**Background**

Operators of parks and shopping malls want a battery ride that draws a crowd. The product is a ride-on robot for children: a mech figure with a seat in its chest, on a rolling platform. The operator runs the machines all day, employs the attendants and pays for every repair.

**Goals**

- Carry one child, steered from the seat. Seat, step and footholds each bear 1,150 N, since parents climb on too.
- Top speed between 3.5 and 5 km/h.
- Turn round in an aisle 1.5 m wide.
- Take 1:12 access ramps with a rider of 115 kg.
- Run an 8-hour day on one charge.
- Stand at least 1.4 m tall, with lights, sound and arms that move. A moving arm gives way below 75 N at the fist.
- Notice people standing close by on any side.

**Constraints**

- 200 machines a year. Price ex works up to 7,500 euros, with tooling recovered over three years.
- At most 1,300 mm long and 1,050 mm wide. It passes 2.0 m doorways, whatever is open or raised.
- At most 230 kg, for the operators' tail lifts.
- Batteries can be changed without taking the body apart, and nothing lifted in routine service weighs over 20 kg.
- It charges from the operators' 24 V, 10 A chargers with three-pin XLR plugs.
- One emergency stop (ISO 13850) cuts every motor. One attendant can push a dead machine away.
- Used indoors and outdoors; it survives a shower.
- The maker is a medium-sized builder of amusement rides. It has its own woodwork, machining, sheet metal, welding, coating, upholstery and electrical shops, and regional suppliers for castings, forgings, mouldings, extrusions, springs, glass and printed parts.

**Design reasoning**

## What the brief asks of the machine

With a 115 kg rider I reckon on 315 kg in all. A 1:12 ramp with 2 % rolling drag then needs 315 × 9.81 × (0.083 + 0.02) = 319 N. The worst structural cases are not the seat but an adult on the step, which lies ahead of the wheels, or on the footrest. I estimate a day's mean draw at 270 W.

## Main choices

| Question | Chosen | Rejected, and why |
|---|---|---|
| Steering | Two driven wheels, four castors | One steered wheel on the same 567 mm wheelbase: at 60° lock the nose sweeps a circle of about 2 m |
| Wheel contact | Driven wheels on sprung arms | Rigid axle: at the foot of a 1:12 ramp it hangs 250 × 317 / 567 / 12 = 12 mm clear |
| Energy | Four 12 V 45 Ah lead batteries, 13 kg each | Two of 90 Ah: about 26 kg each, over the lifting limit. Lithium: the price is against it, and 230 kg leaves room for lead |
| Body shells | Rotomoulded | Injection moulded: 29 shapes at an assumed 40,000 euros over 600 machines is 1,900 euros each |
| Arm motion | Crank and lever | Reversing motor on the shoulder: its swing would depend on a sensor |

## Wheels that keep their grip

The 200 mm wheels stand 462 mm apart, inside the figure's hollow feet. About the middle of their axle the farthest point is the shoulder trim, so the machine turns in 1.33 m.

Each wheel sits on its gearmotor's own shaft. The ramp asks 319 / 2 × 0.1 = 16 N m per wheel; the motor gives 16 rated and 30 peak. At 111 rpm the speed is 4.2 km/h.

The gearmotor hangs on a steel arm that turns in two bronze bushes on a 16 mm pin. A 330 N spring, 287 mm from the pin, gives the wheel 330 × 287 / 208 = 455 N; the drive's own weight brings this to about 540 N. The wheel drops 14 mm and rises 8.

## A step ahead of the castors

The front castors can touch the floor 319 mm behind the tread plate's front edge. With 1,150 N on one rail, the 38.1 × 3 mm box tube sees 1,150 × 319 / 3,870 = 95 MPa at a bolt hole, against 235 for S235. The 4.76 mm aluminium tread spans 284 mm: 1,150 × 284 / 4 / 872 = 94 MPa under its engraved grip, if its whole length shares the load. 5052-H32 yields at about 193, and a foot at the front edge may use half that length, which gives 188.

On that edge the machine may nod forward. A foot of the same box tube therefore stands under each rail's front end, 32 mm off the floor, where a 1:12 ramp rises 332 / 12 = 28 mm.

Two 50.8 mm columns rise through the legs to the seat frame, so the plastic legs carry no rider. The footrest hangs from that frame on two 12.7 mm plates. A load on its front edge gives 1,150 × 126 / 2 / 968 = 75 MPa if both plates share it. The plates on top of the columns, just as thick, reach about 91 MPa in the same case.

A bent 25.4 mm tube runs under each side of the deck and takes steps and knocks.

## Arms that give way

A 16 mm crank moves a 90 mm lever, so the arm swings asin(16 / 90) = 10° each way, 20 times a minute. The arm's weight asks for an estimated 3.5 N m. The motor could put 8 × 90 / 16 = 45 N m on the lever, too much beside children. The lever is therefore held between friction linings and slips at 2 × 0.35 × 700 N × 25.6 mm = 12.5 N m, or 24 N up or down at the fist, 0.52 m ahead. The standard disc spring for this shaft, of 1,550 N, would slip at 28 N m and let a raised arm push with (28 + 3.5) / 0.32 = 98 N fore and aft, so a thinner one is made to drawing. The shaft runs in two 6005 bearings.

## Pieces and processes at 200 a year

| Family | Material | Process | What it asks of the shape |
|---|---|---|---|
| Frame, columns, seat frame | S235 tube and plate | Sawn, laser-cut, MIG-welded, powder-coated | Mostly square cuts, few sections |
| Battery and control trays | S235, 1.9 mm | Laser-cut, folded | Straight bends |
| Closed shells | HDPE, 3 mm | Rotomoulded, then cut | Round edges; 6 mm between deck-borne and seat-borne shells for scatter |
| Deck, discs, arm covers, rain hood | ABS | Vacuum-formed | 3° draft or more |
| Visor | Polycarbonate | Vacuum-formed | Open on one side |
| Flat panels, lids | ABS, 3 mm | Laser-cut | No tool |
| Arm shafts; hubs | S235; aluminium 6061-T6 | Turned | Close fits for the bearings |
| Pads | Foam under vinyl-coated cloth, on plywood | Moulded | Pocket for the board |
| Horn sockets | ASA | Printed | Flat underside |

Screws that cross hollow shells bear on aluminium sleeves. Trim that never comes off is riveted or glued.

Bought parts include the gearmotors, wheels, castors, bearings, joysticks, lamps, switches, harness and motor driver. The control board is our own.

## Power, leads and stopping

Two series pairs give 24 V and 90 Ah, with a 30 A fuse on every plus post. Battery leads of 6 mm² climb through the legs, the plus by way of an isolator, to a steel tray behind the backrest. It holds the board, driver, contactor and fuses.

The contactor feeds all four motors. The emergency stop lies in series with its coil and with the spring-applied wheel brakes. Two handles in the rear skirt free the brakes for pushing, and their switches open the same circuit.

## Building and repairing it

The order is base frame, castors, wheel drives and batteries. Then come the deck with its legs, torso, seat frame, back with hood, and controls. Shoulders built at the bench, seat, arms, visor and hatch follow.

The front batteries are reached under the tread plate and the rear two under a lid, four screws each. The electrics are behind the rear hatch.

## Verdicts

| Target | Verdict |
|---|---|
| 1,150 N on seat, step, footrest | Met on paper for seat, footrest and rails: the seat's front edge gives one column's top plate at most 2 × 91 × 204 / 314 = 118 MPa. The tread plate's front edge isn't shown to hold, and has to be worked out or thickened. An adult at one end of the footrest loads one hanging plate to 2 × 75 × 168 / 140 = 180 MPa, and one column's top plate to 136; at 9.53 mm thick they would reach 322 and 242, past yield. On the step's front edge the machine may still nod forward, until the feet under the rails touch the floor 32 mm down; if weighing confirms it, the front castors must move forward |
| 3.5 to 5 km/h | Met: 4.2 |
| 1.5 m aisle | Met: 1.33 m |
| 1:12 ramp | Missed at the crest: the wheels need 12 mm of rise and have 8, so a pair of castors lifts. How the drives get the full 12, and room for it under the deck and the frame's front outriggers, has to be worked out. The climb is to be tested. Torque equals the rating, and passes it by 5 % with the larger batteries that 8 hours ask for; the motor's maker must say how long it bears that. Grip then needs a friction of 0.31, and 0.42 with the wheels dropped |
| 8 hours | Missed: 2,160 Wh / 270 W = 8.0 h on paper, with no margin for ageing or deep discharge. Drained by 80 %, the batteries last 8.0 × 0.8 = 6.4 h. The day then needs 2,160 / 0.8 / 24 = 113 Ah: four 60 Ah batteries, each about 17 kg. How frame and deck make room for them has to be worked out. Aged to 80 % of their capacity, these last the day only below 120 × 24 × 0.8 × 0.8 / 8 = 230 W, so the draw must be measured first |
| Length, width | Met: about 1,140 × 930 mm |
| 1.4 m tall, 2.0 m doors | Met: 1.6 m, and about 1.83 m with the visor raised; lamps, speakers and arm drives are fitted |
| 230 kg | To be weighed: estimated at 180 to 200, and 16 more with the larger batteries |
| Arm under 75 N at the fist | Met on paper: up or down it takes up to 31 N in mid-swing and about 36 at the bottom, against the arm's weight. Fore and aft, a raised arm takes (12.5 + 3.5) / 0.32 = 50 N, and 70 if the linings grip half as hard again. That is so near the limit that each clutch's slip torque has to be measured. Nearer the shoulder the force is higher |
| Notice people all round | Missed: seven ultrasonic heads leave a blind patch about 330 mm deep straight ahead of the nose, and see nobody close beside the flanks. Heads must be added in the nose and along both flanks; a test must show how many |
| Battery change, 20 kg | Met. At 13 kg each, or 17 for the larger ones, two lift straight out, and the rearmost once the bar between the heels is unscrewed. The second from the front has 4 mm of headroom, so behind a fixed 12.7 mm stop it would come out only with the tray. A loose plywood board, kept down by the tread plate, parts the two front batteries instead: once the front battery and the board are out, the second slides forward and lifts out |
| Charger | Met: XLR socket, drive inhibited while charging |
| Emergency stop, pushing | Met in the circuit; to be tested. Its one contact and contactor have yet to be shown to reach ISO 13850's PL c. Pushing takes 200 × 9.81 × 0.02 = 39 N on the level, plus the gearmotors' drag, still to be measured |
| Shower | To be tested: lids are gasketed, and a rain hood, open at its foot, covers the rear hatch's vents and speaker holes. Warm air has to leave downward there, so the test must also show that the motor driver stays cool |
| 7,500 euros | Not costed; that must come before release. Rotomoulding, lead batteries, stock tube and laser-cut panels serve it |

One more weak spot: the hood leaves about 510 mm over the cushion. Only toddlers sit upright, and a 115 kg adult can load the seat but not ride in comfort. The figure's proportions set this, but it stays open: a three-year-old already sits about 560 mm tall. The hood must rise, and the buyer must say which ages ride and whether 115 kg is only a test load.

The model that follows still lacks the drives' full rise, the larger batteries, the added ultrasonic heads and a higher hood. I won't release it without them.

design.py (build123d, millimetres) builds the pieces and their assembly, and ends with product, the parts list, where each made piece names the folder of its shop programs. Its other words: bodies: what moves as one, the first standing still; joins: how the copies of a body hold; joints: a tree, each at 0 in the pose drawn; stops: copies that meet at the end of a range; loops: pins that close a linkage; rolls: how it runs on the floor; springs: their two ends; cables: drawn only; order: each copy with the way it comes from, and how far; show: about six seconds of the product at work; along: threaded on before the wire is fixed; bends: pressed aside as the other moves; carries: the load of its use; yearly: how many are made in a year; spec: the ratings, loads, sizes and flows of such a product; drives: what moves each axis; tools: tool points with their payload. Part 1 of 5:

FILE: design.py
"""Ride-on robot for children: a mech with a seat in its chest, on a platform with two driven wheels.

The robot looks along -y; +x is its own left side. Handed pieces are drawn as the left one, where they sit.
"""
import math
from collections import defaultdict, namedtuple
from contextlib import suppress
from functools import cache

from build123d import *


X, Y, Z = Vector(1, 0, 0), Vector(0, 1, 0), Vector(0, 0, 1)
SIDES = (1, -1)
ADD, CUT, KEEP = Mode.ADD, Mode.SUBTRACT, Mode.INTERSECT

# ---------------------------------------------------------------- stock and fasteners
WALL = 3
TRIM, KNEE_T, HIP_T, COVER_T = 2, 2.15, 2.3, 2.3  # what is left of the sheet in formed bezels, knee discs, hip discs, arm covers and the rain hood
RIM = 0.08  # a trimmed rim stands so far under the floor of its disc
PANEL, VINYL, WEBBING = 3, 1, 2  # plastic sheet, upholstery cloth, belt
SHEET, STRIP, PLATE, SLAB, THICK, HEAVY, STOUT = 1.9, 3.04, 4.76, 6.35, 7.94, 9.53, 12.7  # steel sheet and plate
TUBE, WIDE, TUBE_WALL = 38.1, 50.8, 3
M3, M4, M5, M6, M8, M10 = 3.4, 4.5, 5.5, 6.6, 9, 11  # clearance holes
CLEAR = 6.6  # an M5 screw through plastic, under its flanged head
RIVET_D, RIVET_HOLE = 4.8, 4.9  # blind rivets fix what never comes off
RIVET_NUTS = {4: (6, 8.7, 4.5), 5: (7, 9.8, 5.5), 6: (9, 11.2, 6.5)}  # give thin walls their threads: hole, depth as set, length of thread
NUT_HOLE = RIVET_NUTS[5][0]
SPREAD = {4: 13, 5: 18}  # across the four legs of a slotted nut, the kind that grips polyethylene
SLEEVES = {5: (7.938, 1.3), 6: (9.525, 1.6), 8: (15.875, 3.5)}  # carry a screw's force across a hollow piece: outside and wall
SLEEVE_HOLE, ARCH_HOLE = 8.5, 10
LAMP_HOLE, LAMP_ROOM, CABLE_HOLE = 22, 30, 14  # push-in lamps and sensors, room for their flange, cable ways
PANEL_THREAD, PANEL_HOLE = 22, 22.5  # IEC 60947 switch heads
DRAFT, BLIND_RUN = 3, 4  # degrees on formed walls; drilled depth under a blind thread
PLAY = 0.1  # of a laser-cut bore on its shaft, all round
EDGE_BREAK = 0.3  # on the cut edges of sheet and plate that a hand meets
SHELL_GAP = 6  # between the shells that stand on the deck and those that hang on the seat frame: 1 % of the height between

# ---------------------------------------------------------------- platform
SKIRT, DECK, STEP, DECK_WALL, STEP_BLEND, HUMP_BLEND = 45, 145, 204, 3, 5, 3
DECK_PLAN = [(170, -512, 40), (305, -458, 200), (425, -392, 40), (438, -290, 100), (430, 316, 30)]
STEP_HALF, STEP_FRONT, STEP_REAR = 184, -675, -346
STEP_SLOT_X, STEP_SLOT_Y, STEP_SLOT_Z, STEP_SLOT_D = 196, (-720, -564), (98, 150), 80  # the open sides of the step end round, as a disc cutter leaves them
FENDER = [(318, -120, 40), (400, -160, 30), (420, -60, 60), (414, 285, 20), (318, 285, 30)]  # over the gearmotor
FENDER_RIDGE, FENDER_TOP, RIDGE_TOP = [(350, 20, 14), (392, 20, 14), (388, 258, 14), (350, 258, 14)], 154, 159
HUMP_HALF, HUMP_Y, HUMP_TOP = 131, (-380, 295), 176  # over the batteries
BUMPER_PLAN = [(296, -476, 9), (440, -418, 30), (464, -330, 60), (464, -60, 9), (405, -30, 9), (405, -300, 40), (385, -380, 20), (296, -425, 9)]
BUMPER_CHIN = [(235, -506, 8), (300, -480, 40), (360, -444, 8), (340, -415, 8), (222, -465, 8)]
BUMPER_LEDGE = [(330, -467, 8), (428, -428, 8), (420, -405, 8), (322, -440, 8)]
BUMPER_Z, LEDGE_Z = (42, 156), (46, 68)
SIGN_HALF, SIGN_Z, BEZEL_DEPTH = (126, 37), 127, 28
TREAD = [(116, -643, 4), (152, -612, 4), (152, -412, 4), (118, -380, 4)]
GASKET_T, GASKET_GAP = 3, 2  # foam under the tread plate and the battery lid, free and squeezed

# the frame and all on it
FRAME_TOP = DECK - DECK_WALL
FRAME_Z, FRAME_LOW = FRAME_TOP - TUBE / 2, FRAME_TOP - TUBE
RAIL_X, RAIL_Y = 140, (-666, 299)
CROSS_Y, OUTRIGGER_Y = (-217, 20, 270), (-238, 96)
RAIL_IN, RAIL_OUT = RAIL_X - TUBE / 2, RAIL_X + TUBE / 2
COLUMN_X, COLUMN_Y, COLUMN_FOOT = 212, CROSS_Y[1], 250
HOOP, HOOP_WALL, HOOP_R, HOOP_INSET, HOOP_FRONT = 25.4, 2, 77, 26.5, -445  # a bent tube under each edge of the deck takes steps and knocks
LUG_W, LUG_Z, BUMPER_SCREW_Z = 50, (66, 130), 84
CASTOR_X, CASTOR_Y, CASTOR_D, CASTOR_H, CASTOR_TRAIL, CASTOR_BOLTS = 258, (-362, 205), 100, 128, 38, (60, 80)
GUSSET, GUSSET_TOE, GUSSET_SNIP, GUSSET_Y = (52, 22), (6, 4), 4, 52  # under a castor's bracket: reach and depth, its blunt ends, room for the bracket's weld, place beside the castor
BATTERY, BATTERY_Y, BATTERY_TURN = (225, 175, 120), (-528.5, -333.5, -98.5, 154.5), (180, 0, 0, 180)
TRAY_LOW = SKIRT + 2  # the batteries' straps pass under the tray, and none of it hangs under the skirt
TRAY_FLOOR, TRAY_HALF, TRAY_LIP, TRAY_FLANGE, TRAY_BOLTS = TRAY_LOW + SHEET, 113.5, 28, 157, (-590, -320, -60, 200)
STRAP_W, STRAP_T, STRAP_BUCKLE, STRAP_SLOT, BATTERY_EDGE = 38, 1.2, (46, 10, 22), (40, 6, 1), 4  # a strap round each battery; its slot's length, width and corner
BATTERY_STOP, BATTERY_STOP_WALL, BATTERY_STOP_L = 12.7, 1.5, 100  # a tube across the tray's floor, where no cross tube or lip stops a battery
BATTERY_SPACER = (100, 150, 15)  # a loose board between the two front batteries: width, height and thickness
BEND_R, STRIP_R = 2.5, 4  # inside radii of bends in SHEET and in STRIP
TREAD_Y, BEARER_X, BEARER_L, BEARER_LIP = -515, 160, 260, 30  # a channel on each rail carries the step
STEP_FOOT_Y, STEP_FOOT_LOW = -637, 34  # with its plug it stands 32 off the floor; a 1:12 ramp rises 28 there

# the sprung wheel drives
WHEEL_D, WHEEL_W, WHEEL_HUB, WHEEL_X, AXLE_Y, AXLE_D = 200, 50, 52, 231, -112, 20
AXLE_Z = WHEEL_D / 2
SWING_X, SWING_AT, SWING_RANGE = 260, (OUTRIGGER_Y[1], 80), (-2.2, 3.8)  # the wheel rises 8 and drops 14; the foot of a 1:12 ramp asks for 12
SWING_STOP, SWING_STOP_D, SWING_STOP_W = (OUTRIGGER_Y[0], 78), 13, 32  # a screw's head in a slot ends the travel
GEARBOX_X, GEARBOX_W, GEARBOX_BOLTS, GEARBOX_DROP, PILOT_D = SWING_X + HEAVY, 80, (72, 52), 8, 42
WHEEL_RATIO = 27
KEY_W, KEY_L, KEY_DEEP = 6, 32, 3.5  # DIN 6885 A
CHEEK_X, PIN_D, PIN_L, PIN_THREAD, PIN_STUD, PIN_FLOAT = 214, 16, 80, 12, 18, 0.3  # ISO 7379, 16 x 80
BUSH_D, BUSH_L, BUSH_FLANGE, BOSS_D = 22, 16, (28, 3), 31.75
SPRING_D, SPRING_WIRE, SPRING_COILS, SPRING_L, SPRING_FREE = 40, 4, 10.5, 80, 142  # 330 N: each tyre bears 540 N, and still 400 N when it has dropped
SPRING_SEAT, SPRING_LOW, BUFFER = 55, 47, (30, 36)
SPRING_AT = (GEARBOX_X + SPRING_SEAT / 2, OUTRIGGER_Y[0] + TUBE / 2 + SPRING_SEAT / 2)

# ---------------------------------------------------------------- legs
LEG_X, LEG_HALF, HIP = 224, 56, 525
LEG_SIDE = [(-222, DECK, 21), (-222, 252, 66), (-138, 294, 30), (-150, 440, 80), (-112, HIP, 21), (104, HIP, 21), (66, 410, 90), (100, 250, 60), (104, 203, 21), (-85, DECK, 60)]
KNEE_SIDE = [(-120, 322, 30), (-226, 340, 42), (-222, 438, 70), (-118, 512, 40), (-30, 470, 60), (-50, 350, 60)]
KNEE_AT, KNEE_R, KNEE_HALF = (15, 315), 82, 59
LEG_DIMPLES = [(-105, 190, 44, 112), (-42, 212, 44, 112), (-182, 212, 30, 65)]  # y, z, length, angle
THIGH_DIMPLES = [(-95, 447, 76, 8), (-78, 412, 46, 25)]
TOE_SIDE = [(-262, DECK, 20), (-268, 258, 70), (-168, 320, 24), (-128, 312, 20), (-128, DECK, 20)]
TOE_CAP_SIDE = [(-362, DECK, 9), (-362, 158, 4), (-371, 166, 7), (-371, 182, 9), (-328, 186, 20), (-296, 202, 12), (-232, 206, 9), (-226, DECK, 9)]
TOE_CAP_WELL = [(-400, 190, 0), (-279, 192, 6), (-279, 100, 0), (-200, 100, 0), (-200, 260, 0), (-400, 260, 0)]
HEEL_TOP = 246
HEEL_SIDE = [(-60, DECK, 9), (-60, 200, 9), (70, 215, 9), (110, HEEL_TOP, 12), (236, HEEL_TOP, 16), (228, DECK, 12)]
NOZZLE_AT, NOZZLE_R = (172, 192), 42
HEEL_BAR_Y, HEEL_BAR, HEEL_BAR_WALL = 200, 25.4, 1.5

# ---------------------------------------------------------------- torso, seat and back
SEAT_FLOOR, CHEEK_TOP, CHANNEL_HALF = 804, 896, 223
TORSO_HALF, CHEST_HALF, TORSO_FRONT, CHEST_FRONT, TORSO_REAR = 250, 254, -192, -196, 326
TORSO_PLAN = [(192, TORSO_FRONT, 40), (TORSO_HALF, -120, 40), (TORSO_HALF, 260, 50), (205, TORSO_REAR - 4, 40)]
CHEST_FRONT_VIEW = [(90, 728, 60), (204, 694, 30), (CHEST_HALF, 764, 60), (CHEST_HALF, CHEEK_TOP, 11), (CHANNEL_HALF, CHEEK_TOP, 11), (CHANNEL_HALF, SEAT_FLOOR, 2)]
HIP_AT, HIP_R = (-72, 648), 105
HIP_BOSS = [(TORSO_FRONT + 1, 538, 110), (38, 538, 110), (38, 790, 12), (TORSO_FRONT + 1, 790, 12)]
BELLY_SIDE = [(-210, 478, 12), (-210, 586, 9), (-150, 586, 9), (90, 560, 12), (70, 478, 20)]
BELLY_HALF, BELLY_LAMP_Z = 122, 666
TREAD_Z, TREAD_FRONT, FOOTREST_HALF = (634, 540), -292, 98
FLANK = [(-40, 882, 6), (175, 882, 6), (175, 790, 10), (120, 764, 10), (20, 764, 6)]
CHEEK_PANEL = [(-182, 884, 5), (-104, 884, 8), (-174, 800, 7)]
SEAT_HALF, SEAT_Y, CUSHION_REAR, SEAT_SEAM, SEAT_TOP, BOARD = 218, (-182, 148), 98, 892, 928, 12
BACK_FRONT, BACK_HALF, BACK_FOOT, BACK_TOP, HOOD_HALF = 150, 221, SEAT_FLOOR + SHELL_GAP, 1190, 160
BACK_SIDE = [(BACK_FRONT, BACK_FOOT, 19), (BACK_FRONT, BACK_TOP, 19), (TORSO_REAR, BACK_TOP, 30), (TORSO_REAR, BACK_FOOT, 19)]
HOOD_FRONT, HOOD_CHEEK, BROW_HALF = 154, 30, 112
HOOD_SIDE = [(62, BACK_TOP, 16), (62, 1315, 120), (14, 1392, 200), (-28, 1458, 10), (-128, 1458, 12), (-126, 1484, 12), (40, 1516, 120), (190, 1448, 150), (300, 1345, 120), (322, 1250, 200), (322, BACK_TOP, 16)]
HOOD_RECESS = [(-200, 1100, 0), (HOOD_FRONT, 1100, 10), (HOOD_FRONT, 1420, 9), (-30, 1456, 20), (-200, 1456, 0)]
HOOD_RIB, HOOD_RIB_W, HOOD_RIB_HIGH = [(44, 1355), (80, 1315), (160, 1293), (266, 1269)], 16, 4  # its crest sweeps round under the ear
PILLAR_PANEL = [(66, 1194, 5), (66, 1306, 4), (150, 1284, 150), (256, 1260, 5), (276, 1194, 5)]
RIB_Z, RIB_HALF = (912, 1040, 1122, 1200, 1282), 128  # seams of the backrest
HEAD_PAD_Z, HEAD_PAD_HALF, HEAD_PAD_HIGH = (1330, 1388, 1412), 98, 70  # its foot, seam and top
HATCH_HALF, HATCH_Z, HATCH_LAP, SWITCH_Z = 200, (830, 1090), 20, 1125

# the seat frame
SEAT_RAIL_X, SEAT_RAIL_Y, SEAT_CROSS_Y = 192, (-160, 300), (-141, 110, 281)
SEAT_RAIL_Z, CAP_TOP = SEAT_FLOOR - TUBE / 2, SEAT_FLOOR - TUBE
POST_X, POST_Y, POST_TOP = SEAT_RAIL_X + TUBE / 2, (162, 300), 1165
HANGER_X, HANGER_W = 70, 44
PANEL_Y, PANEL_Z, PANEL_LIP = BACK_FRONT + WALL, (832, 1160), 18  # the control tray stands between the posts, and backs the backrest
STAY_W, STAY_LEAN, STAY_FOOT, STAY_BOLTS = 52, 20, (170, 210), [(190, 1122), (190, 1166)]  # a steel stay in each cheek of the hood carries the visor

# ---------------------------------------------------------------- shoulders and arms
SHOULDER = (135, 962)
ARM_POSE = {1: -1, -1: 4}  # how far each arm is raised from the middle of its swing
ARMREST_X = (BACK_HALF, 296.5)
SIDE_X = ARMREST_X[1] + SLAB
ARMREST_SIDE = [(-112, 935, 16), (-112, 1075, 150), (30, 1180, 150), (316, 1180, 30), (316, CHEEK_TOP + SHELL_GAP, 16), (-20, CHEEK_TOP + SHELL_GAP, 30)]
INSET_R, INSET_AT, INSET_SPAN, INSET_X, INSET_MARGIN = 196, (84, 980), (102, 166), (243, 294.5), 4
SIDE_PLATE = [(-108, 938, 10), (-108, 1110, 30), (-40, 1150, 100), (70, 1176, 100), (200, 1176, 60), (280, 1146, 20), (410, 1156, 15), (410, 1112, 15), (312, 1100, 10), (312, 906, 12), (-20, 906, 30)]
ARCH_SIDE = [(-112, 1094, 9), (-76, 1150, 60), (90, 1190, 250), (200, 1182, 100), (275, 1146, 60), (345, 1150, 30), (385, 1188, 16), (432, 1166, 30), (438, 1105, 24), (392, 1084, 24), (335, 1104, 30), (280, 1094, 9), (222, 1158, 150), (40, 1158, 170), (-40, 1092, 9)]
ARCH_W, FIN_T, FIN_AT, FIN_R, FIN_ARCS = 33, 8, (145, 966), 300, (284, 266, 238)
GUARD_R, GUARD_SPAN, GUARD_W = (154.5, 189), (32, 160), 64
POD_HALF = 43
POD_X = SIDE_X + POD_HALF
POD_SIDE = [(-497, 956, 13), (-497, 1062, 30), (-470, 1102, 14), (-385, 1102, 13), (-225, 1078, 13), (-66, 1086, 13), (-66, 956, 13)]
POD_CHIN = [(-462, 912, 14), (-495, 950, 13), (-490, 985, 13), (-90, 985, 13), (-100, 904, 20)]
POD_LAMP_AT, POD_CAP_AT, MUZZLE_Y, MUZZLE_Z = (-176, 1002), (-128, 930), -483, 1017
POD_RAIL_Y, POD_RAIL_Z, POD_RIB_Y, POD_RIB_Z = (-390, -232), 1053, (-430, -282), 948
NAMEPLATE = [(-472, 1038, 6), (-262, 1036, 6), (-262, 996, 3), (-290, 982, 3), (-442, 982, 3), (-472, 998, 3)]
FLANGE_X = 308
ARM_X = (287, 387)
BARREL_X, BARREL_R, DOME_HIGH = FLANGE_X + THICK, 150, 66
WRIST, FOREARM_RISE = (-240, 578), 14
FOREARM_MID, FOREARM_TOP = sum(ARM_X) / 2, 68
FOREARM_ROWS = [(20, 294, -74, 24), (110, 289, -80, 30), (200, 288, -77, 32), (290, 293, -66, 30), (370, 299, -56, 26)]  # from the wrist: inner face, underside, corner
UPPER_ARM = [(48, 860, 30), (66, 700, 30), (190, 700, 30), (176, 860, 30)]
ELBOW = [(5, 752, 30), (150, 778, 50), (236, 738, 50), (252, 668, 50), (204, 612, 50), (40, 590, 30)]
COVER_SIDE = [(-40, 52, 14), (-40, -76, 14), (130, -76, 400), (322, -54, 12), (312, 54, 30), (150, 44, 400)]
HAND_PLATE = [(-118, 66, 16), (-112, -82, 16), (14, -82, 12), (10, 62, 12)]
COVER_W, HAND_W = 15, 22
STICK_X, STICK_Y, STICK_TOP, STICK_RANGE = 217, -314, 816, 20
STICK_HALF = 36
STICK_BOX = [(-410, 706, 16), (-412, STICK_TOP, 18), (-250, STICK_TOP, 16), (-244, 735, 16), (-300, 698, 30)]

# the arm drives
CRANK_AT, CRANK_R, LEVER_R, ROD_L, ARM_RATIO = (225, 1085), 16, 90, 123, 150  # the arm swings 10 degrees each way
BALL_W, ROD_END_L, LINK_ROD_L, WASHER_T = 12, 36, 80, 1.6  # rod ends M8, with their rod and washers
CRANK_X, CRANK_PIN_L = ARMREST_X[0] + WALL + 1, 15
BALL_X = CRANK_X + HEAVY + CRANK_PIN_L + BALL_W / 2
LEVER_X = BALL_X - BALL_W / 2 - WASHER_T - HEAVY
HUB_L, HUB_D, HUB_BOLT_R, FLANGE_BOLT_R = 39, 75.5, 31, 48
ARM_STOP_R, ARM_STOP_ANGLE, ARM_STOP_SWING = 70, 150, 12  # a screw's head in an arc slot ends the travel of an arm that is forced
CLUTCH_D, CLUTCH_LINING, CLUTCH_FLATS = 70, 2, 21  # the lever is held between two friction linings
CLUTCH_SPRING, CLUTCH_SPRING_L = (50, 25.4, 1), 1.34  # made to drawing: 2.37 long when free, and 700 N as fitted
SHAFT_X = LEVER_X - CLUTCH_LINING - STRIP - CLUTCH_SPRING_L
THRUST_X = LEVER_X + HEAVY + CLUTCH_LINING
PLATE_RIB, PLATE_RIB_Y, PLATE_RIB_Z = (31.75, 7.938), (-88, 272), 1012  # stiffens the shoulder plate against a pull on the pod
BEARING = (25, 47, 12)  # 6005
BEARING_SEAT, JOURNAL = BEARING[1] - 0.012, BEARING[0] + 0.008  # M7 and k5
STANDOFFS, SPACER_D = [(177, 924), (286, 924), (177, 1075), (286, 1020)], 19.05
ARM_MOTOR_BOLTS = [(-25.12, 14.5), (25.12, 14.5), (0, -29), (0, -50)]

# ---------------------------------------------------------------- visor
PIVOT, VISOR_LIFT = (120, 1380), 60
VISOR_AT, VISOR_TILT, VISOR_WALL = (-385, 1405), 18, 2.4
VISOR_PROFILE = [(84, 36, 44), (110, 120, 260), (121, 265, 700), (111, 440, 300), (62, 552, 50)]  # radius, place along it, corner
VISOR_SUNK = 38  # its axis lies so far under its rim
VISOR_SPINE, SPINE_RISE = [(22, 52, 20), (60, 120, 260), (71, 265, 700), (61, 440, 300), (16, 530, 14)], 15  # the ridge along its middle, and its axis over the rim
LINING_T, LINING_D = 2.7, (30, 76)  # a rubber ring of 3, squeezed
BOW_HALF, BOW_SPAN = HOOD_HALF + PLATE + LINING_T, (212, 420)
HORN_AT, HORN_SPLAY, HORN_PAD, HORN_SPACER = (142, 300), 11, 2, 4
HORN_SIDE = [(-14, 0, 21), (-14, 50, 30), (50, 62, 200), (165, 50, 260), (280, 2, 300), (384, -58, 21), (340, -84, 21), (180, 0, 120)]
SOCKET_SIDE = [(-112, -20, 11), (-110, 18, 14), (-16, 52, 11), (-16, -20, 11)]
EAR_R, EAR_HIGH, STOP_R = 60, 51, 46


# ================================================================ ways of drawing
Spot = namedtuple("Spot", "at out")  # a place on a face, and the way out of that face
Bore = namedtuple("Bore", "at out d depth tap ream", defaults=(False, False))
Window = namedtuple("Window", "plane points depth")  # routed from the plane's +z side


def spots(out, *points):
    return [Spot(Vector(p), Vector(out).normalized()) for p in points]


def moved(items, place):
    """Spots or bores, carried along by a Location."""
    turn = Location((0, 0, 0), place.orientation)
    return [i._replace(at=(place * Pos(i.at)).position, out=(turn * Pos(i.out)).position) for i in items]


def flipped(cuts):
    """The same spots, bores or windows on the robot's other side."""
    flip = lambda v: Vector(-v.X, v.Y, v.Z)
    return [Window(Plane(flip(c.plane.origin), flip(c.plane.x_dir), flip(c.plane.z_dir)), [(u, -v, r) for u, v, r in c.points], c.depth)
            if isinstance(c, Window) else c._replace(at=flip(c.at), out=flip(c.out)) for c in cuts]


def both(cuts):
    return cuts + flipped(cuts)


def sunk(places, by):
    return [Spot(s.at - s.out * by, s.out) for s in places]


def behind(places, by):
    """The same places, seen from the far side of a wall that thick."""
    return [Spot(s.at - s.out * by, -s.out) for s in places]


def bores(places, d, depth, **how):
    return [Bore(s.at, s.out, d, depth, **how) for s in places]


def holes(points, d, t, **how):
    """Through holes in a flat piece that lies on z = 0."""
    return bores(spots(Z, *[(u, v, t) for u, v in points]), d, t, **how)


def ring(r, count, start=0, centre=(0, 0)):
    return [polar(centre, r, start + 360 * k / count) for k in range(count)]


def polar(centre, r, angle):
    return centre[0] + r * math.cos(math.radians(angle)), centre[1] + r * math.sin(math.radians(angle))


def grid(du, dv, centre=(0, 0)):
    return [(centre[0] + a * du / 2, centre[1] + b * dv / 2) for a in SIDES for b in SIDES]


def box(u0, u1, v0, v1, r=0):
    return [(u0, v0, r), (u1, v0, r), (u1, v1, r), (u0, v1, r)]


def disc(centre, r):
    return box(centre[0] - r, centre[0] + r, centre[1] - r, centre[1] + r, r)


def oval(u, v, length, width, angle):
    along, across = polar((0, 0), length / 2, angle), polar((0, 0), width / 2, angle + 90)
    return [(u + a * along[0] + b * across[0], v + a * along[1] + b * across[1], width / 2) for a, b in ((-1, -1), (1, -1), (1, 1), (-1, 1))]


def whole(half):
    """A symmetric outline from its right half."""
    return half + [(-u, v, r) for u, v, r in reversed(half)]


def outline(points, inset=0.0):
    """The face inside a polygon of (u, v, corner radius), drawn in all round by inset."""
    if sum(a[0] * b[1] - a[1] * b[0] for a, b in zip(points, points[1:] + points[:1])) < 0:
        points = points[::-1]
    corners, count = [Vector(u, v) for u, v, _ in points], len(points)
    sides = [corners[(k + 1) % count] - corners[k] for k in range(count)]
    ways = [s.normalized() for s in sides]
    turns = [math.atan2(ways[k - 1].cross(ways[k]).Z, ways[k - 1].dot(ways[k])) for k in range(count)]
    wanted = [points[k][2] * math.tan(abs(turns[k]) / 2) for k in range(count)]
    room = [min(1, sides[k].length / max(wanted[k] + wanted[(k + 1) % count], 1e-9)) for k in range(count)]
    runs = []
    for k in range(count):
        reach, before, after = wanted[k] * min(room[k - 1], room[k]), Z.cross(ways[k - 1]), Z.cross(ways[k])
        radius, inward = reach / math.tan(turns[k] / 2), (before + after).normalized()
        if reach and (radius - inset) * radius > 0.01:
            centre = corners[k] - ways[k - 1] * reach + before * radius
            runs.append([centre - way * (radius - inset) for way in (before, inward, after)])
        else:
            runs.append([corners[k] + inward * (inset / math.cos(turns[k] / 2))])
    edges = []
    for run, following in zip(runs, runs[1:] + runs[:1]):
        if len(run) == 3:
            edges.append(Edge.make_three_point_arc(*run))
        if (following[0] - run[-1]).length > 1e-4:
            edges.append(Edge.make_line(run[-1], following[0]))
    return Face(Wire(edges)).clean()


def slab(points, start, end, edge=0, w=0, plane=Plane.YZ):
    """An outline on the plane, from start to end across it, with rounded edges; w: the face that far inside."""
    with BuildPart() as body:
        with BuildSketch(plane.offset(start + w)):
            add(outline(points, w))
        extrude(amount=end - start - 2 * w)
        if edge > w:
            rims = body.edges().group_by(Axis(plane.origin, plane.z_dir))
            fillet(rims[0] + rims[-1], edge - w)
    return body.part


def cup(points, rim, top, edge, w=0):
    """A drafted shape over the outline at its rim. It runs on under the rim, as its forming tool does."""
    under = 12
    with BuildPart() as body:
        with BuildSketch(Plane.XY.offset(rim - under)):
            add(outline(points, w - under * math.tan(math.radians(DRAFT))))
        extrude(amount=top - w - rim + under, taper=DRAFT)
        fillet(body.faces().sort_by(Axis.Z)[-1].edges(), edge - w)
    return body.part


def spun(profile, w=0):
    """A round body about z from (radius, z, corner radius), square to the axis at both ends."""
    with BuildPart() as body:
        with BuildSketch(Plane.XZ):
            add(outline(whole(profile), w))
            split(bisect_by=Plane.YZ)
        revolve(axis=Axis.Z)
    return body.part


def stepped(*steps, bore=0):
    """A round body about z from (diameter, from, to)."""
    with BuildPart() as body:
        for d, start, end in steps:
            with Locations((0, 0, (start + end) / 2)):
                Cylinder(d / 2, abs(end - start))
        if bore:
            Cylinder(bore / 2, 2000, mode=CUT)
    return body.part


def joined(bodies, less=(), within=None):
    with BuildPart() as body:
        for one in bodies:
            add(one)
        if within:
            add(within, mode=KEEP)
        for one in less:
            add(one, mode=CUT)
    return body.part


def blended(bodies, radius):
    """Joined, with a fillet in the creases where each meets those before it."""
    with BuildPart() as body:
        add(bodies[0])
        for one in bodies[1:]:
            add(one)
            fillet(body.edges(Select.NEW), radius)
    return body.part


def cutter(cut):
    if isinstance(cut, Window):
        return slab(cut.points, -cut.depth, 1, plane=cut.plane)
    return Solid.make_cylinder(cut.d / 2, cut.depth + 2, Plane(cut.at + cut.out, z_dir=-cut.out))


def pierced(blank, cuts):
    with BuildPart() as piece:
        add(blank)
        if cuts:
            add([cutter(c) for c in cuts], mode=CUT)
    return piece.part


def creases(body):
    """The runs of edges where a body's faces meet in a hollow corner."""
    beside_edge, runs = defaultdict(list), []
    for face in body.faces():
        for edge in face.edges():
            beside_edge[edge].append(face)
    for edge, faces in beside_edge.items():
        first, second = (face.normal_at(edge @ 0.5) for face in (faces[0], faces[-1]))
        if first.get_angle(second) > 60 and body.solid().is_inside(edge @ 0.5 + (first - second).normalized() * 0.2):
            met = [run for run in runs if any((edge @ a - other @ b).length < 0.01 for other in run for a in (0, 1) for b in (0, 1))]
            runs = [run for run in runs if run not in met] + [sum(met, [edge])]
    return runs


@cache
def cavity(skin, wall, melt):
    """The room inside a rotomoulding. The melt lies round each crease, with a radius of so many walls; one that fades out is left sharp."""
    room = skin(wall)
    for run in creases(room):
        with suppress(ValueError):
            room = room.fillet(melt * wall, [edge for edge in room.edges() if any((edge @ 0.5 - old @ 0.5).length < 0.01 for old in run)] or run)
    return room


def hollow(skin, wall, cuts=(), melt=0.9):
    """A closed rotomoulding, with the holes and windows that are cut afterwards."""
    return pierced(joined([skin(0)], [cavity(skin, wall, melt)]), cuts)


def shelled(skin, wall, cuts):
    """A closed rotomoulding with many creases that run into each other."""
    return pierced(skin(0).solid().hollow([], -wall), cuts)


def formed(skin, wall, cuts=(), rim=0):
    """An open shell of sheet, trimmed at its rim."""
    with BuildPart() as shell:
        add(skin(0))
        add(skin(wall), mode=CUT)
        split(bisect_by=Plane.XY.offset(rim))
    return pierced(shell.part, cuts)


def above(body, z=0):
    with BuildPart() as upper:
        add(body)
        split(bisect_by=Plane.XY.offset(z))
    return upper.part


def flat(points, t, cuts=()):
    return pierced(slab(points, 0, t, plane=Plane.XY), cuts)


def tube(length, w, h, cuts=(), wall=TUBE_WALL):
    """Box tube along z from 0, w along x."""
    with BuildPart() as piece:
        with BuildSketch():
            RectangleRounded(w, h, 1.5 * wall)
            RectangleRounded(w - 2 * wall, h - 2 * wall, 0.5 * wall, mode=CUT)
        extrude(amount=length)
    return pierced(piece.part, cuts)


def folded(path, t, start, end, plane, r=BEND_R):
    """Sheet that lies left of a path of square corners on the plane, from start to end across it."""
    corners = [Vector(p) for p in path]
    ways = [(b - a).normalized() for a, b in zip(corners, corners[1:])]
    near, far = [], []
    for k, corner in enumerate(corners):
        before, after = ways[max(k - 1, 0)], ways[min(k, len(ways) - 1)]
        turn = round(before.cross(after).Z)
        across = corner + Z.cross(before + after) * (t if turn else t / 2)
        near.append((corner.X, corner.Y, {1: r + t, -1: r, 0: 0}[turn]))
        far.append((across.X, across.Y, {1: r, -1: r + t, 0: 0}[turn]))
    return slab(near + far[::-1], start, end, plane=plane)


def sleeve(length, d, wall):
    return stepped((d, 0, length), bore=d - 2 * wall)


def hexagon(flats, start, end):
    return slab([(u, v, 0) for u, v in ring(flats / math.sqrt(3), 6)], start, end, plane=Plane.XY)


def other_hand(piece):
    with BuildPart() as right:
        add(piece.mirror(Plane.YZ))
    return right.part


def on(spot, across=None):
    """The place of a round piece or screw that stands on the spot."""
    return Plane(spot.at, x_dir=across, z_dir=spot.out).location


def deck_wall(k, along, z):
    """A spot on the left skirt: on side k of the plan, so far along it."""
    plan = DECK_PLAN + [(0, DECK_PLAN[-1][1], 0)]
    a, b = (Vector(*p[:2], SKIRT) for p in plan[k:k + 2])
    out, lean = (b - a).normalized().cross(Z), math.tan(math.radians(DRAFT))
    return Spot(a + (b - a).normalized() * along + (Z - out * lean) * (z - SKIRT), (out + Z * lean).normalized())


def level(spot):
    """The place of an oblong piece on a skirt, its length level."""
    return on(spot, Z.cross(spot.out).normalized())


FRONT_VIEW = Plane.XZ  # its normal is -y
SIDE_VIEW = Plane.YZ


# ================================================================ platform
SIGN_SPOT = Spot(Vector(0, STEP_FRONT + (SIGN_Z - SKIRT) * math.tan(math.radians(DRAFT)), SIGN_Z), Vector(0, -1, math.tan(math.radians(DRAFT))).normalized())
SIGN_SCREWS = grid(2 * SIGN_HALF[0] - 18, 2 * SIGN_HALF[1] - 18)
SIGN_NUTS = moved(spots(Z, *SIGN_SCREWS), level(SIGN_SPOT))
SIGN_SEAT = BEZEL_DEPTH - 4
LUGS = [deck_wall(k, along, BUMPER_SCREW_Z) for k, along in ((1, 42), (2, 66), (3, 110), (3, 220))]
BUMPER_SCREWS = LUGS[:3]
BUMPER_WAY = [deck_wall(1, 78, 104)]
BUMPER_EYE = [Spot(Vector(*BUMPER_PLAN[0][:2], 104) + (along := (Vector(BUMPER_PLAN[1][:2]) - Vector(BUMPER_PLAN[0][:2])).normalized()) * 92, along.cross(Z))]
STRIP_SPOT, TAIL_SPOT = deck_wall(0, 44, 104), deck_wall(3, 505, 72)
STRIP_LENS, STRIP_T = [(-28, -22, 2), (8, -22, 2), (18, 8, 3), (82, 8, 2), (82, 23, 2), (-28, 23, 2)], 5
TAIL_LENS, TAIL_T = [(-70, -22, 4), (68, -22, 4), (68, 24, 6), (-56, 14, 4)], 12
REAR_EYES = both([deck_wall(4, 130, 95)]) + [deck_wall(4, DECK_PLAN[-1][0], 75)]
RELEASE_SPOTS, RELEASE_THREAD = both([deck_wall(4, 65, 76)]), 12  # the handles that free the brakes
DECK_SCREWS = both(spots(Z, *[(RAIL_X, y, DECK) for y in CROSS_Y]))
TREAD_SCREWS = grid(284, 170, (0, TREAD_Y))
FOOT_RIVET_X, FOOT_RIVET_Y = 30, 47  # from the middle of a foot, and from a castor
FOOT_RIVETS = {"cap": [(side * FOOT_RIVET_X, CASTOR_Y[0] + FOOT_RIVET_Y) for side in SIDES],
               "heel": [(0, 63), *[(side * FOOT_RIVET_X, CASTOR_Y[1] - FOOT_RIVET_Y) for side in SIDES]]}
SERVICE_OPENING = box(-122, 122, -632, -402, 20)  # under the tread plate
BATTERY_LID, LID_Z = box(-123, 123, -258, 284, 10), HUMP_TOP + GASKET_GAP
BATTERY_OPENING, LID_SCREWS = box(-116, 116, -250, 246, 8), [(side * 40, y) for side in SIDES for y in CROSS_Y[::2]]
FOOT_WELL = box(-41, 41, -208, 52, 12)  # lets the wheel and the column into the foot


def under_foot(name, z=DECK):
    return spots(-Z, *[(x, y, z) for x, y in FOOT_RIVETS[name]])


@cache
def deck_skin(w):
    fenders = [cup([(side * x, y, r) for x, y, r in plan], rim, top, edge, w) for side in SIDES
               for plan, rim, top, edge in ((FENDER, DECK - 8, FENDER_TOP, 14), (FENDER_RIDGE, FENDER_TOP - 4, RIDGE_TOP, 8))]
    hump = cup(box(-HUMP_HALF, HUMP_HALF, *HUMP_Y, 14), DECK - 8, HUMP_TOP, 8, w)
    step = cup(box(-STEP_HALF, STEP_HALF, STEP_FRONT, STEP_REAR, 22), SKIRT, STEP, 9, w)
    body = blended([cup(whole(DECK_PLAN), SKIRT, DECK, 12, w), step], STEP_BLEND + w)
    return joined([blended([body, hump], HUMP_BLEND + w), *fenders])


DECK_CUTS = [
    Window(Plane.XY.offset(STEP), SERVICE_OPENING, 6), Window(Plane.XY.offset(HUMP_TOP), BATTERY_OPENING, 6),
    *both([Window(Plane((LEG_X, 0, DECK)), FOOT_WELL, 6),
           *bores(BUMPER_SCREWS, CLEAR, DECK_WALL), *bores(BUMPER_WAY, CABLE_HOLE, DECK_WALL), *bores([STRIP_SPOT, TAIL_SPOT], LAMP_HOLE, DECK_WALL),
           *bores([s for name in FOOT_RIVETS for s in behind(moved(under_foot(name), Pos(LEG_X, 0, 0)), 0)], RIVET_HOLE, DECK_WALL)]),
    *bores(DECK_SCREWS, CLEAR, DECK_WALL), *bores(spots(Z, *[(x, y, STEP) for x, y in TREAD_SCREWS]), SLEEVE_HOLE, DECK_WALL),
    *bores(SIGN_NUTS, NUT_HOLE, DECK_WALL), *bores(spots(Z, *[(x, y, HUMP_TOP) for x, y in LID_SCREWS[1::2]]), SLEEVE_HOLE, DECK_WALL),
    *bores(REAR_EYES, LAMP_HOLE, DECK_WALL), *bores(RELEASE_SPOTS, RELEASE_THREAD + 0.5, DECK_WALL)]


def make_deck():
    slots = [slab(oval(side * STEP_SLOT_X, sum(STEP_SLOT_Y) / 2, STEP_SLOT_Y[1] - STEP_SLOT_Y[0] + STEP_SLOT_D, STEP_SLOT_D, 90), *STEP_SLOT_Z, plane=Plane.XY) for side in SIDES]
    return joined([formed(deck_skin, DECK_WALL, DECK_CUTS, SKIRT)], slots)


def engraved(piece, t, lines, rings=()):
    """Lines that the laser sinks 0.3 into the top of a flat piece."""
    with BuildPart() as marked:
        add(piece)
        with BuildSketch(Plane.XY.offset(t)):
            for a, b in lines:
                with Locations(Location(tuple((Vector(a) + Vector(b)) / 2), math.degrees(math.atan2(b[1] - a[1], b[0] - a[0])))):
                    Rectangle(math.dist(a, b), 0.3)
            for r in sorted(rings, reverse=True):
                Circle(r + 0.15)
                Circle(r - 0.15, mode=CUT)
        extrude(amount=-0.3, mode=CUT)
    return marked.part


TREAD_CUTS = holes(TREAD_SCREWS, M5, PLATE)
TREAD_GRIP = [(polar((x, y), 9, a := 45 + 90 * (i + j)), polar((x, y), -9, a)) for i, x in enumerate(range(-110, 111, 22)) for j, y in enumerate(range(-617, -410, 22))]
STRIP_LINES = [((-26, v), (6 if v < 10 else 62, v)) for v in (-16, -8, 7, 13, 19)]


def make_tread_plate():
    return engraved(flat(whole(TREAD), PLATE, TREAD_CUTS), PLATE, TREAD_GRIP)


def make_tread_gasket():
    """Keeps the rain off the front batteries"""
    return flat(whole(TREAD), GASKET_T, [Window(Plane.XY.offset(GASKET_T), SERVICE_OPENING, GASKET_T + 1), *holes(TREAD_SCREWS, SLEEVE_HOLE, GASKET_T)])


def make_battery_lid():
    return flat(BATTERY_LID, PANEL, holes(LID_SCREWS, SLEEVE_HOLE, PANEL))


def make_lid_gasket():
    return flat(BATTERY_LID, GASKET_T, [Window(Plane.XY.offset(GASKET_T), BATTERY_OPENING, GASKET_T + 1), *holes(LID_SCREWS[1::2], SLEEVE_HOLE, GASKET_T)])


def make_tread_strip():
    return flat(whole([(72, -7, 1), (60, 7, 2)]), 2)


def make_strip_lens_left():
    return engraved(flat(STRIP_LENS, STRIP_T), STRIP_T, STRIP_LINES)


def make_strip_lens_right():
    return other_hand(make_strip_lens_left())


def make_tail_lens():
    return flat(TAIL_LENS, TAIL_T)


@cache
def bumper_skin(w):
    body = joined([slab(BUMPER_PLAN, *BUMPER_Z, 8, w, Plane.XY), slab(BUMPER_CHIN, BUMPER_Z[0] + 2, 108, 7, w, Plane.XY), slab(BUMPER_LEDGE, *LEDGE_Z, 6, w, Plane.XY)])
    return joined([body], [cup(whole(DECK_PLAN), SKIRT, DECK + 30, 12, -w), slab(whole(DECK_PLAN), 80, 200, 0, 2.8 - w, Plane.XY)])


BUMPER_CUTS = bores(behind(BUMPER_SCREWS, 0), NUT_HOLE, WALL) + bores(behind(BUMPER_WAY, 0), CABLE_HOLE, WALL) + bores(BUMPER_EYE, LAMP_HOLE, WALL)


def make_bumper_left():
    return hollow(bumper_skin, WALL, BUMPER_CUTS)


def make_bumper_right():
    return other_hand(make_bumper_left())


@cache
def sign_bezel_skin(w):
    body = slab(box(-149, 149, -60, 60, 14), 0, BEZEL_DEPTH, 9, w, Plane.XY)
    return joined([body], [slab(box(-SIGN_HALF[0] - 1, SIGN_HALF[0] + 1, -SIGN_HALF[1] - 1, SIGN_HALF[1] + 1, 5), SIGN_SEAT, 60, 0, -w, Plane.XY)])


SIGN_BEZEL_CUTS = holes(SIGN_SCREWS, SLEEVE_HOLE, SIGN_SEAT)
SIGN_CUTS = holes(SIGN_SCREWS, SLEEVE_HOLE, PANEL)


def make_sign_bezel():
    return hollow(sign_bezel_skin, WALL, SIGN_BEZEL_CUTS)


def make_sign():
    return flat(box(-SIGN_HALF[0], SIGN_HALF[0], -SIGN_HALF[1], SIGN_HALF[1], 4), PANEL, SIGN_CUTS)


# ================================================================ legs: one shell serves both sides
KNEE_SPOTS = both(spots(X, (KNEE_HALF, *KNEE_AT)))
HIP_SCREWS = spots(Z, (-22, -82, HIP), (-22, 66, HIP))
CAP_Y = (-66, 46)
CAP_WELL = box(-41, 41, CAP_Y[0] - 4, CAP_Y[1] + 6, 9)
TOE_LED = spots(Y, (0, LEG_SIDE[0][0], 192))
TOE_SCREWS = both(spots(Y, (27, LEG_SIDE[0][0], 173)))
SOLE = Vector(0, *LEG_SIDE[-2][:2]) - Vector(0, *LEG_SIDE[-1][:2])
SOLE_SCREWS = both(spots(X.cross(SOLE), Vector(20, *LEG_SIDE[-1][:2]) + SOLE * 0.82))


def dimples(marks, half, width, w):
    """Oval hollows in both flanks."""
    return [slab(oval(y, z, length, width, angle), *sorted((side * (half - 3), side * (half + 20))), 2.5, -w) for y, z, length, angle in marks for side in SIDES]


@cache
def leg_skin(w):
    shank = slab(LEG_SIDE, -LEG_HALF, LEG_HALF, 18, w)
    knee = slab(KNEE_SIDE, -KNEE_HALF - 1, KNEE_HALF + 1, 27, w)
    ankle = slab(disc(KNEE_AT, KNEE_R + 8), -KNEE_HALF, KNEE_HALF, 8, w)
    return joined([shank, knee, ankle], dimples(LEG_DIMPLES, LEG_HALF, 21, w) + dimples(THIGH_DIMPLES, KNEE_HALF + 1, 13, w))


LEG_CUTS = [Window(Plane.XY.offset(HIP), CAP_WELL, 6), Window(Plane((0, 0, DECK), X, -Z), [(u, -v, r) for u, v, r in FOOT_WELL], 54),
            *bores(KNEE_SPOTS + both(HIP_SCREWS), NUT_HOLE, WALL),
            *bores(behind(TOE_SCREWS + SOLE_SCREWS, 0), CLEAR, WALL), *bores(behind(TOE_LED, 0), LAMP_ROOM, WALL)]


def make_leg():
    return hollow(leg_skin, WALL, LEG_CUTS)


@cache
def toe_lamp_skin(w):
    rim = slab(TOE_SIDE, -50, 50, 13, w)
    crown = slab([(y - 9, z + 5 * (z > DECK) + 3, r + 6) for y, z, r in TOE_SIDE], -34, 34, 22, w)
    instep = slab([(LEG_SIDE[0][0], 100, 0), *LEG_SIDE[1:4], (60, 440, 0), (60, 100, 0)], -70, 70, 0, -w)
    return joined([rim, crown], [instep, slab(KNEE_SIDE, -70, 70, 0, -w - 1)])


TOE_LAMP_CUTS = bores(TOE_SCREWS, NUT_HOLE, WALL) + bores(TOE_LED, LAMP_HOLE, WALL)


def make_toe_lamp():
    return hollow(toe_lamp_skin, WALL, TOE_LAMP_CUTS)


@cache
def toe_cap_skin(w):
    corners = [slab([(side * 26, -378, 0), (side * 72, -378, 0), (side * 72, -323, 0)], 100, 260, 0, -w, Plane.XY) for side in SIDES]
    return joined([slab(TOE_CAP_SIDE, -67, 67, 7, w)], [slab(TOE_CAP_WELL, -51, 51, 0, -w), *corners])


TOE_CAP_CUTS = bores(under_foot("cap"), RIVET_HOLE, WALL)


def make_toe_cap():
    return hollow(toe_cap_skin, WALL, TOE_CAP_CUTS)


@cache
def heel_skin(w):
    body = slab(HEEL_SIDE, -50, 50, 8, w)
    nozzles = slab(disc(NOZZLE_AT, NOZZLE_R), -62, 62, 6, w)
    mouths = [slab(disc(NOZZLE_AT, NOZZLE_R - 14), *sorted((side * 48, side * 90)), 4, -w) for side in SIDES]
    leg = slab([(-222, DECK, 0), *LEG_SIDE[:5:-1], (-222, 410, 0)], -70, 70, 0, -w)
    return joined([body, nozzles], [leg, *mouths])


HEEL_BAR_SCREW = spots(Z, (0, HEEL_BAR_Y, HEEL_TOP))
HEEL_CUTS = [Window(Plane((0, 0, DECK), X, -Z), box(-41, 41, -FOOT_WELL[2][1], 80, 12), 54), *bores(under_foot("heel"), RIVET_HOLE, WALL), *bores(HEEL_BAR_SCREW + SOLE_SCREWS, NUT_HOLE, WALL)]


def make_heel():
    return hollow(heel_skin, WALL, HEEL_CUTS)


HEEL_BAR_L = 2 * LEG_X + 44
HEEL_BAR_CUTS = bores(spots(Y, *[(0, HEEL_BAR / 2, HEEL_BAR_L / 2 + side * LEG_X) for side in SIDES]), SLEEVE_HOLE, HEEL_BAR)


def make_heel_bar():
    return tube(HEEL_BAR_L, HEEL_BAR, HEEL_BAR, HEEL_BAR_CUTS, HEEL_BAR_WALL)


@cache
def knee_disc_skin(w):
    return spun([(KNEE_R + 1.5, -12, 0), (KNEE_R - 2, 16, 12), (52, 29, 14), (40, 29, 3), (37, 24, 2), (28, 24, 3), (19, KNEE_T, 3)], w)


DISC_CUTS = holes([(0, 0)], CLEAR, KNEE_T)


def make_knee_disc():
    return formed(knee_disc_skin, KNEE_T, DISC_CUTS)


# ================================================================ torso
HIP_SPOT = spots(X, (TORSO_HALF, *HIP_AT))
FLANK_RIVETS, CHEEK_RIVETS = [(-5, 862), (150, 862), (105, 790)], [(-125, 875), (-166, 826)]
STICK_ARM, STICK_ARM_Y, STICK_ARM_Z = 19.05, (-390, -92), 752.5  # a steel bar from the seat frame carries each stick box
STICK_ARM_WAY = spots(-Y, (0, CHEST_FRONT, STICK_ARM_Z))
STICK_ARM_HOLE, FOOTREST_HOLE = 38, 30  # leave the moulding 5.5 all round the steel; the stick's lead lies on its bar
FOOTREST_BOLTS = spots(-Y, *[(x, TORSO_FRONT, z) for x, z in grid(2 * HANGER_X, 44, (0, 628))])
BELLY_RIVETS = spots(-Z, *[(x, y, HIP) for x, y in grid(160, 150, (0, -45))])
BELLY_LAMP = spots(-Y, (0, TORSO_FRONT, BELLY_LAMP_Z))
SEAT_WELL = box(-213, 213, -177, 304, 8)


@cache
def torso_skin(w):
    pelvis = slab(whole(TORSO_PLAN), HIP, SEAT_FLOOR - 10, 12, w, Plane.XY)
    chest = slab(whole(CHEST_FRONT_VIEW), -TORSO_REAR, -CHEST_FRONT, 10, w, FRONT_VIEW)
    hips = slab(HIP_BOSS, 2 - TORSO_HALF, TORSO_HALF - 2, 10, w)
    return joined([pelvis, chest, hips])

TORSO_CUTS = [
    Window(Plane.XY.offset(SEAT_FLOOR), SEAT_WELL, 6),
    *both([Window(Plane((COLUMN_X, 0, HIP), X, -Z), box(-WIDE / 2 - 14, WIDE / 2 + 3, -CAP_Y[1] - 6, -CAP_Y[0] + 4, 9), 14),
           *bores(behind(moved(HIP_SCREWS, Pos(LEG_X, 0, 0)), 0), CLEAR, WALL), *bores(HIP_SPOT, NUT_HOLE, WALL),
           *moved(bores(STICK_ARM_WAY, STICK_ARM_HOLE, 12), Pos(STICK_X, 0, 0)),
           *bores(spots(X, *[(CHEST_HALF, y, z) for y, z in FLANK_RIVETS + CHEEK_RIVETS]), RIVET_HOLE, WALL)]),
    *bores(FOOTREST_BOLTS, FOOTREST_HOLE, WALL), *bores(BELLY_RIVETS, RIVET_HOLE, WALL), *bores(BELLY_LAMP, LAMP_HOLE, WALL)]


def make_torso():
    return shelled(torso_skin, WALL, TORSO_CUTS)


@cache
def belly_skin(w):
    body = slab(BELLY_SIDE, -BELLY_HALF, BELLY_HALF, 8, w)
    pads = [slab(box(side * 82 - 26, side * 82 + 26, 548, 578, 8), 195, 216, 6, w, FRONT_VIEW) for side in SIDES]
    studs = [slab(disc((side * 84, 508), 16), 195, 218, 7, w, FRONT_VIEW) for side in SIDES]
    return joined([body, *pads, *studs], [slab(box(TORSO_FRONT, 200, HIP, 700, 12), -200, 200, 0, -w)])


BELLY_CUTS = bores(behind(BELLY_RIVETS, 0), RIVET_HOLE, WALL)


def make_belly():
    return hollow(belly_skin, WALL, BELLY_CUTS)


@cache
def hip_disc_skin(w):
    return spun([(HIP_R + 1.5, -12, 0), (HIP_R - 2, 16, 6), (HIP_R - 18, 16, 4), (HIP_R - 28, HIP_T, 3)], w)


def make_hip_disc():
    return formed(hip_disc_skin, HIP_T, DISC_CUTS)


HIP_GEAR_CUTS = holes([(0, 0)], CLEAR, PANEL) + holes(ring(34, 5, 90), 20, PANEL)


def make_hip_gear():
    """An ornament, which drives nothing."""
    teeth = [(*polar((0, 0), r, 36 * k + turn), 2) for k in range(10) for r, turn in ((56, -11), (72, -6), (72, 6), (56, 11))]
    return flat(teeth, PANEL, HIP_GEAR_CUTS)


FLANK_CUTS = holes(FLANK_RIVETS, RIVET_HOLE, PANEL) + [Window(Plane.XY.offset(PANEL), oval(56, 823, 92, 14, 68), PANEL + 1)]


def make_flank_panel():
    return flat(FLANK, PANEL, FLANK_CUTS)


def make_cheek_panel():
    return flat(CHEEK_PANEL, PANEL, holes(CHEEK_RIVETS, RIVET_HOLE, PANEL))


FOOTREST_PLATE = whole([(FOOTREST_HALF, 591, 5), (FOOTREST_HALF, 668, 8), (34, 668, 4), (26, 638, 6)])
FOOTREST_PLATE_CUTS = holes([(s.at.X, s.at.Z) for s in FOOTREST_BOLTS], M8, PLATE)
FOOTREST_BACK = TORSO_FRONT - PLATE
RUNG_T = HEAVY


def make_footrest_plate():
    return flat(FOOTREST_PLATE, PLATE, FOOTREST_PLATE_CUTS)


def rung(back):
    return flat(whole([(FOOTREST_HALF, back, 2), (FOOTREST_HALF, TREAD_FRONT + 24, 6), (FOOTREST_HALF - 22, TREAD_FRONT, 6)]), RUNG_T)


def make_upper_rung():
    return rung(FOOTREST_BACK)


def make_lower_rung():
    return rung(-220)


def make_footrest_web():
    top, low = TREAD_Z[0] - RUNG_T, TREAD_Z[1]
    return flat([(TREAD_FRONT + 4, low, 0), (TREAD_FRONT + 4, top, 0), (FOOTREST_BACK, top, 0), (FOOTREST_BACK, 594, 0), (-214, 590, 5), (-222, low, 0)], HEAVY)


# ================================================================ seat, back and hood
BOARD_SCREWS = [(side * SEAT_RAIL_X, y) for side in SIDES for y in (-120, 110)]
CAP_BOLTS = [(side * 198, y) for side in SIDES for y in (-50, 22)]
BELT_SCREWS = both(spots(Z, (SEAT_RAIL_X, 64, SEAT_FLOOR)))  # the lap straps pull down on the hips
SEAT_BOARD_CUTS = holes(BOARD_SCREWS, CLEAR, BOARD) + [Window(Plane.XY.offset(BOARD), box(side * 216 - 50, side * 216 + 50, -66, 88, 8), BOARD + 1) for side in SIDES]
SEAT_BOARD = box(12 - SEAT_HALF, SEAT_HALF - 12, SEAT_Y[0] + 10, SEAT_Y[1] - 10, 20)
BACKREST_SCREWS = grid(170, 112, (0, 1086))
BACKREST_BOARD = box(-108, 108, 950, 1262, 20)
BACKREST_BOARD_CUTS = holes(BACKREST_SCREWS, CLEAR, BOARD)
PAD_BOARD = box(12 - HEAD_PAD_HALF, HEAD_PAD_HALF - 12, HEAD_PAD_Z[0] + 9, HEAD_PAD_Z[2] - 9, 8)
PAD_SCREWS = [(side * 66, HEAD_PAD_Z[0] + 24) for side in SIDES]
PAD_BOARD_CUTS = holes(PAD_SCREWS, CLEAR, BOARD)


def make_seat_board():
    return flat(SEAT_BOARD, BOARD, SEAT_BOARD_CUTS)


def make_backrest_board():
    return flat(BACKREST_BOARD, BOARD, BACKREST_BOARD_CUTS)


def make_pad_board():
    return flat(PAD_BOARD, BOARD, PAD_BOARD_CUTS)


# The pads are drawn on their boards' backs, with z toward the sitter. Their covers' hems, which are turned under and stapled, are left out
SEAT_PLAN, SEAM_HIGH, SEAT_HEM, TUCK = box(-SEAT_HALF, SEAT_HALF, *SEAT_Y, 28), SEAT_SEAM - SEAT_FLOOR, WEBBING + 1, 2
SHAFT_WAY = oval(PIVOT[1], 0, 2 * (HOOD_FRONT - PIVOT[0]) + 19, 19, 90)  # the visor's shaft lies in the head pad, 25 under its face


def padded(skin, board, screws, rim=0):
    """The foam under a cover, with a pocket for its board, and room for the board's screw heads."""
    heads = [slab(disc(at, 7), 0, BOARD + 5, plane=Plane.XY) for at in screws]
    return joined([above(skin(VINYL), rim)], [slab(board, -1, BOARD, plane=Plane.XY), *heads])


def quilted(foot, seams, top, high, deep):
    """The side view of a pad with seams across it."""
    face = [point for seam in seams for point in ((seam - 1.5 * deep, high, 20), (seam, high - deep, TUCK), (seam + 1.5 * deep, high, 20))]
    return [(foot, -30, 16), (foot, high, 16), *face, (top, high, 16), (top, -30, 16)]


@cache
def seat_skin(w):
    cushion = slab(box(-SEAT_HALF, SEAT_HALF, SEAT_Y[0], CUSHION_REAR, 28), 0, SEAT_TOP - SEAT_FLOOR + 8, 20, w + 8, Plane.XY)
    return blended([slab(SEAT_PLAN, -12, SEAM_HIGH - TUCK - VINYL, 4, w, Plane.XY), cushion], TUCK + w)


def make_seat_block():
    return joined([padded(seat_skin, SEAT_BOARD, BOARD_SCREWS, SEAT_HEM)], [make_cushion()])


def make_cushion():
    return above(seat_skin(VINYL), SEAM_HIGH)


def make_seat_cover():
    return formed(seat_skin, VINYL, rim=SEAT_HEM)


@cache
def backrest_skin(w):
    ribs = slab(quilted(RIB_Z[0] + 16, RIB_Z[1:-1], RIB_Z[-1], 44, 10), -RIB_HALF, RIB_HALF, 12, w)
    bolsters = [slab(box(*sorted((side * (RIB_HALF - 22), side * (SEAT_HALF - 1))), RIB_Z[0] + 1, 1176, 28), -60, 56, 22, w, Plane.XY) for side in SIDES]
    return blended([ribs, *bolsters], TUCK + w)
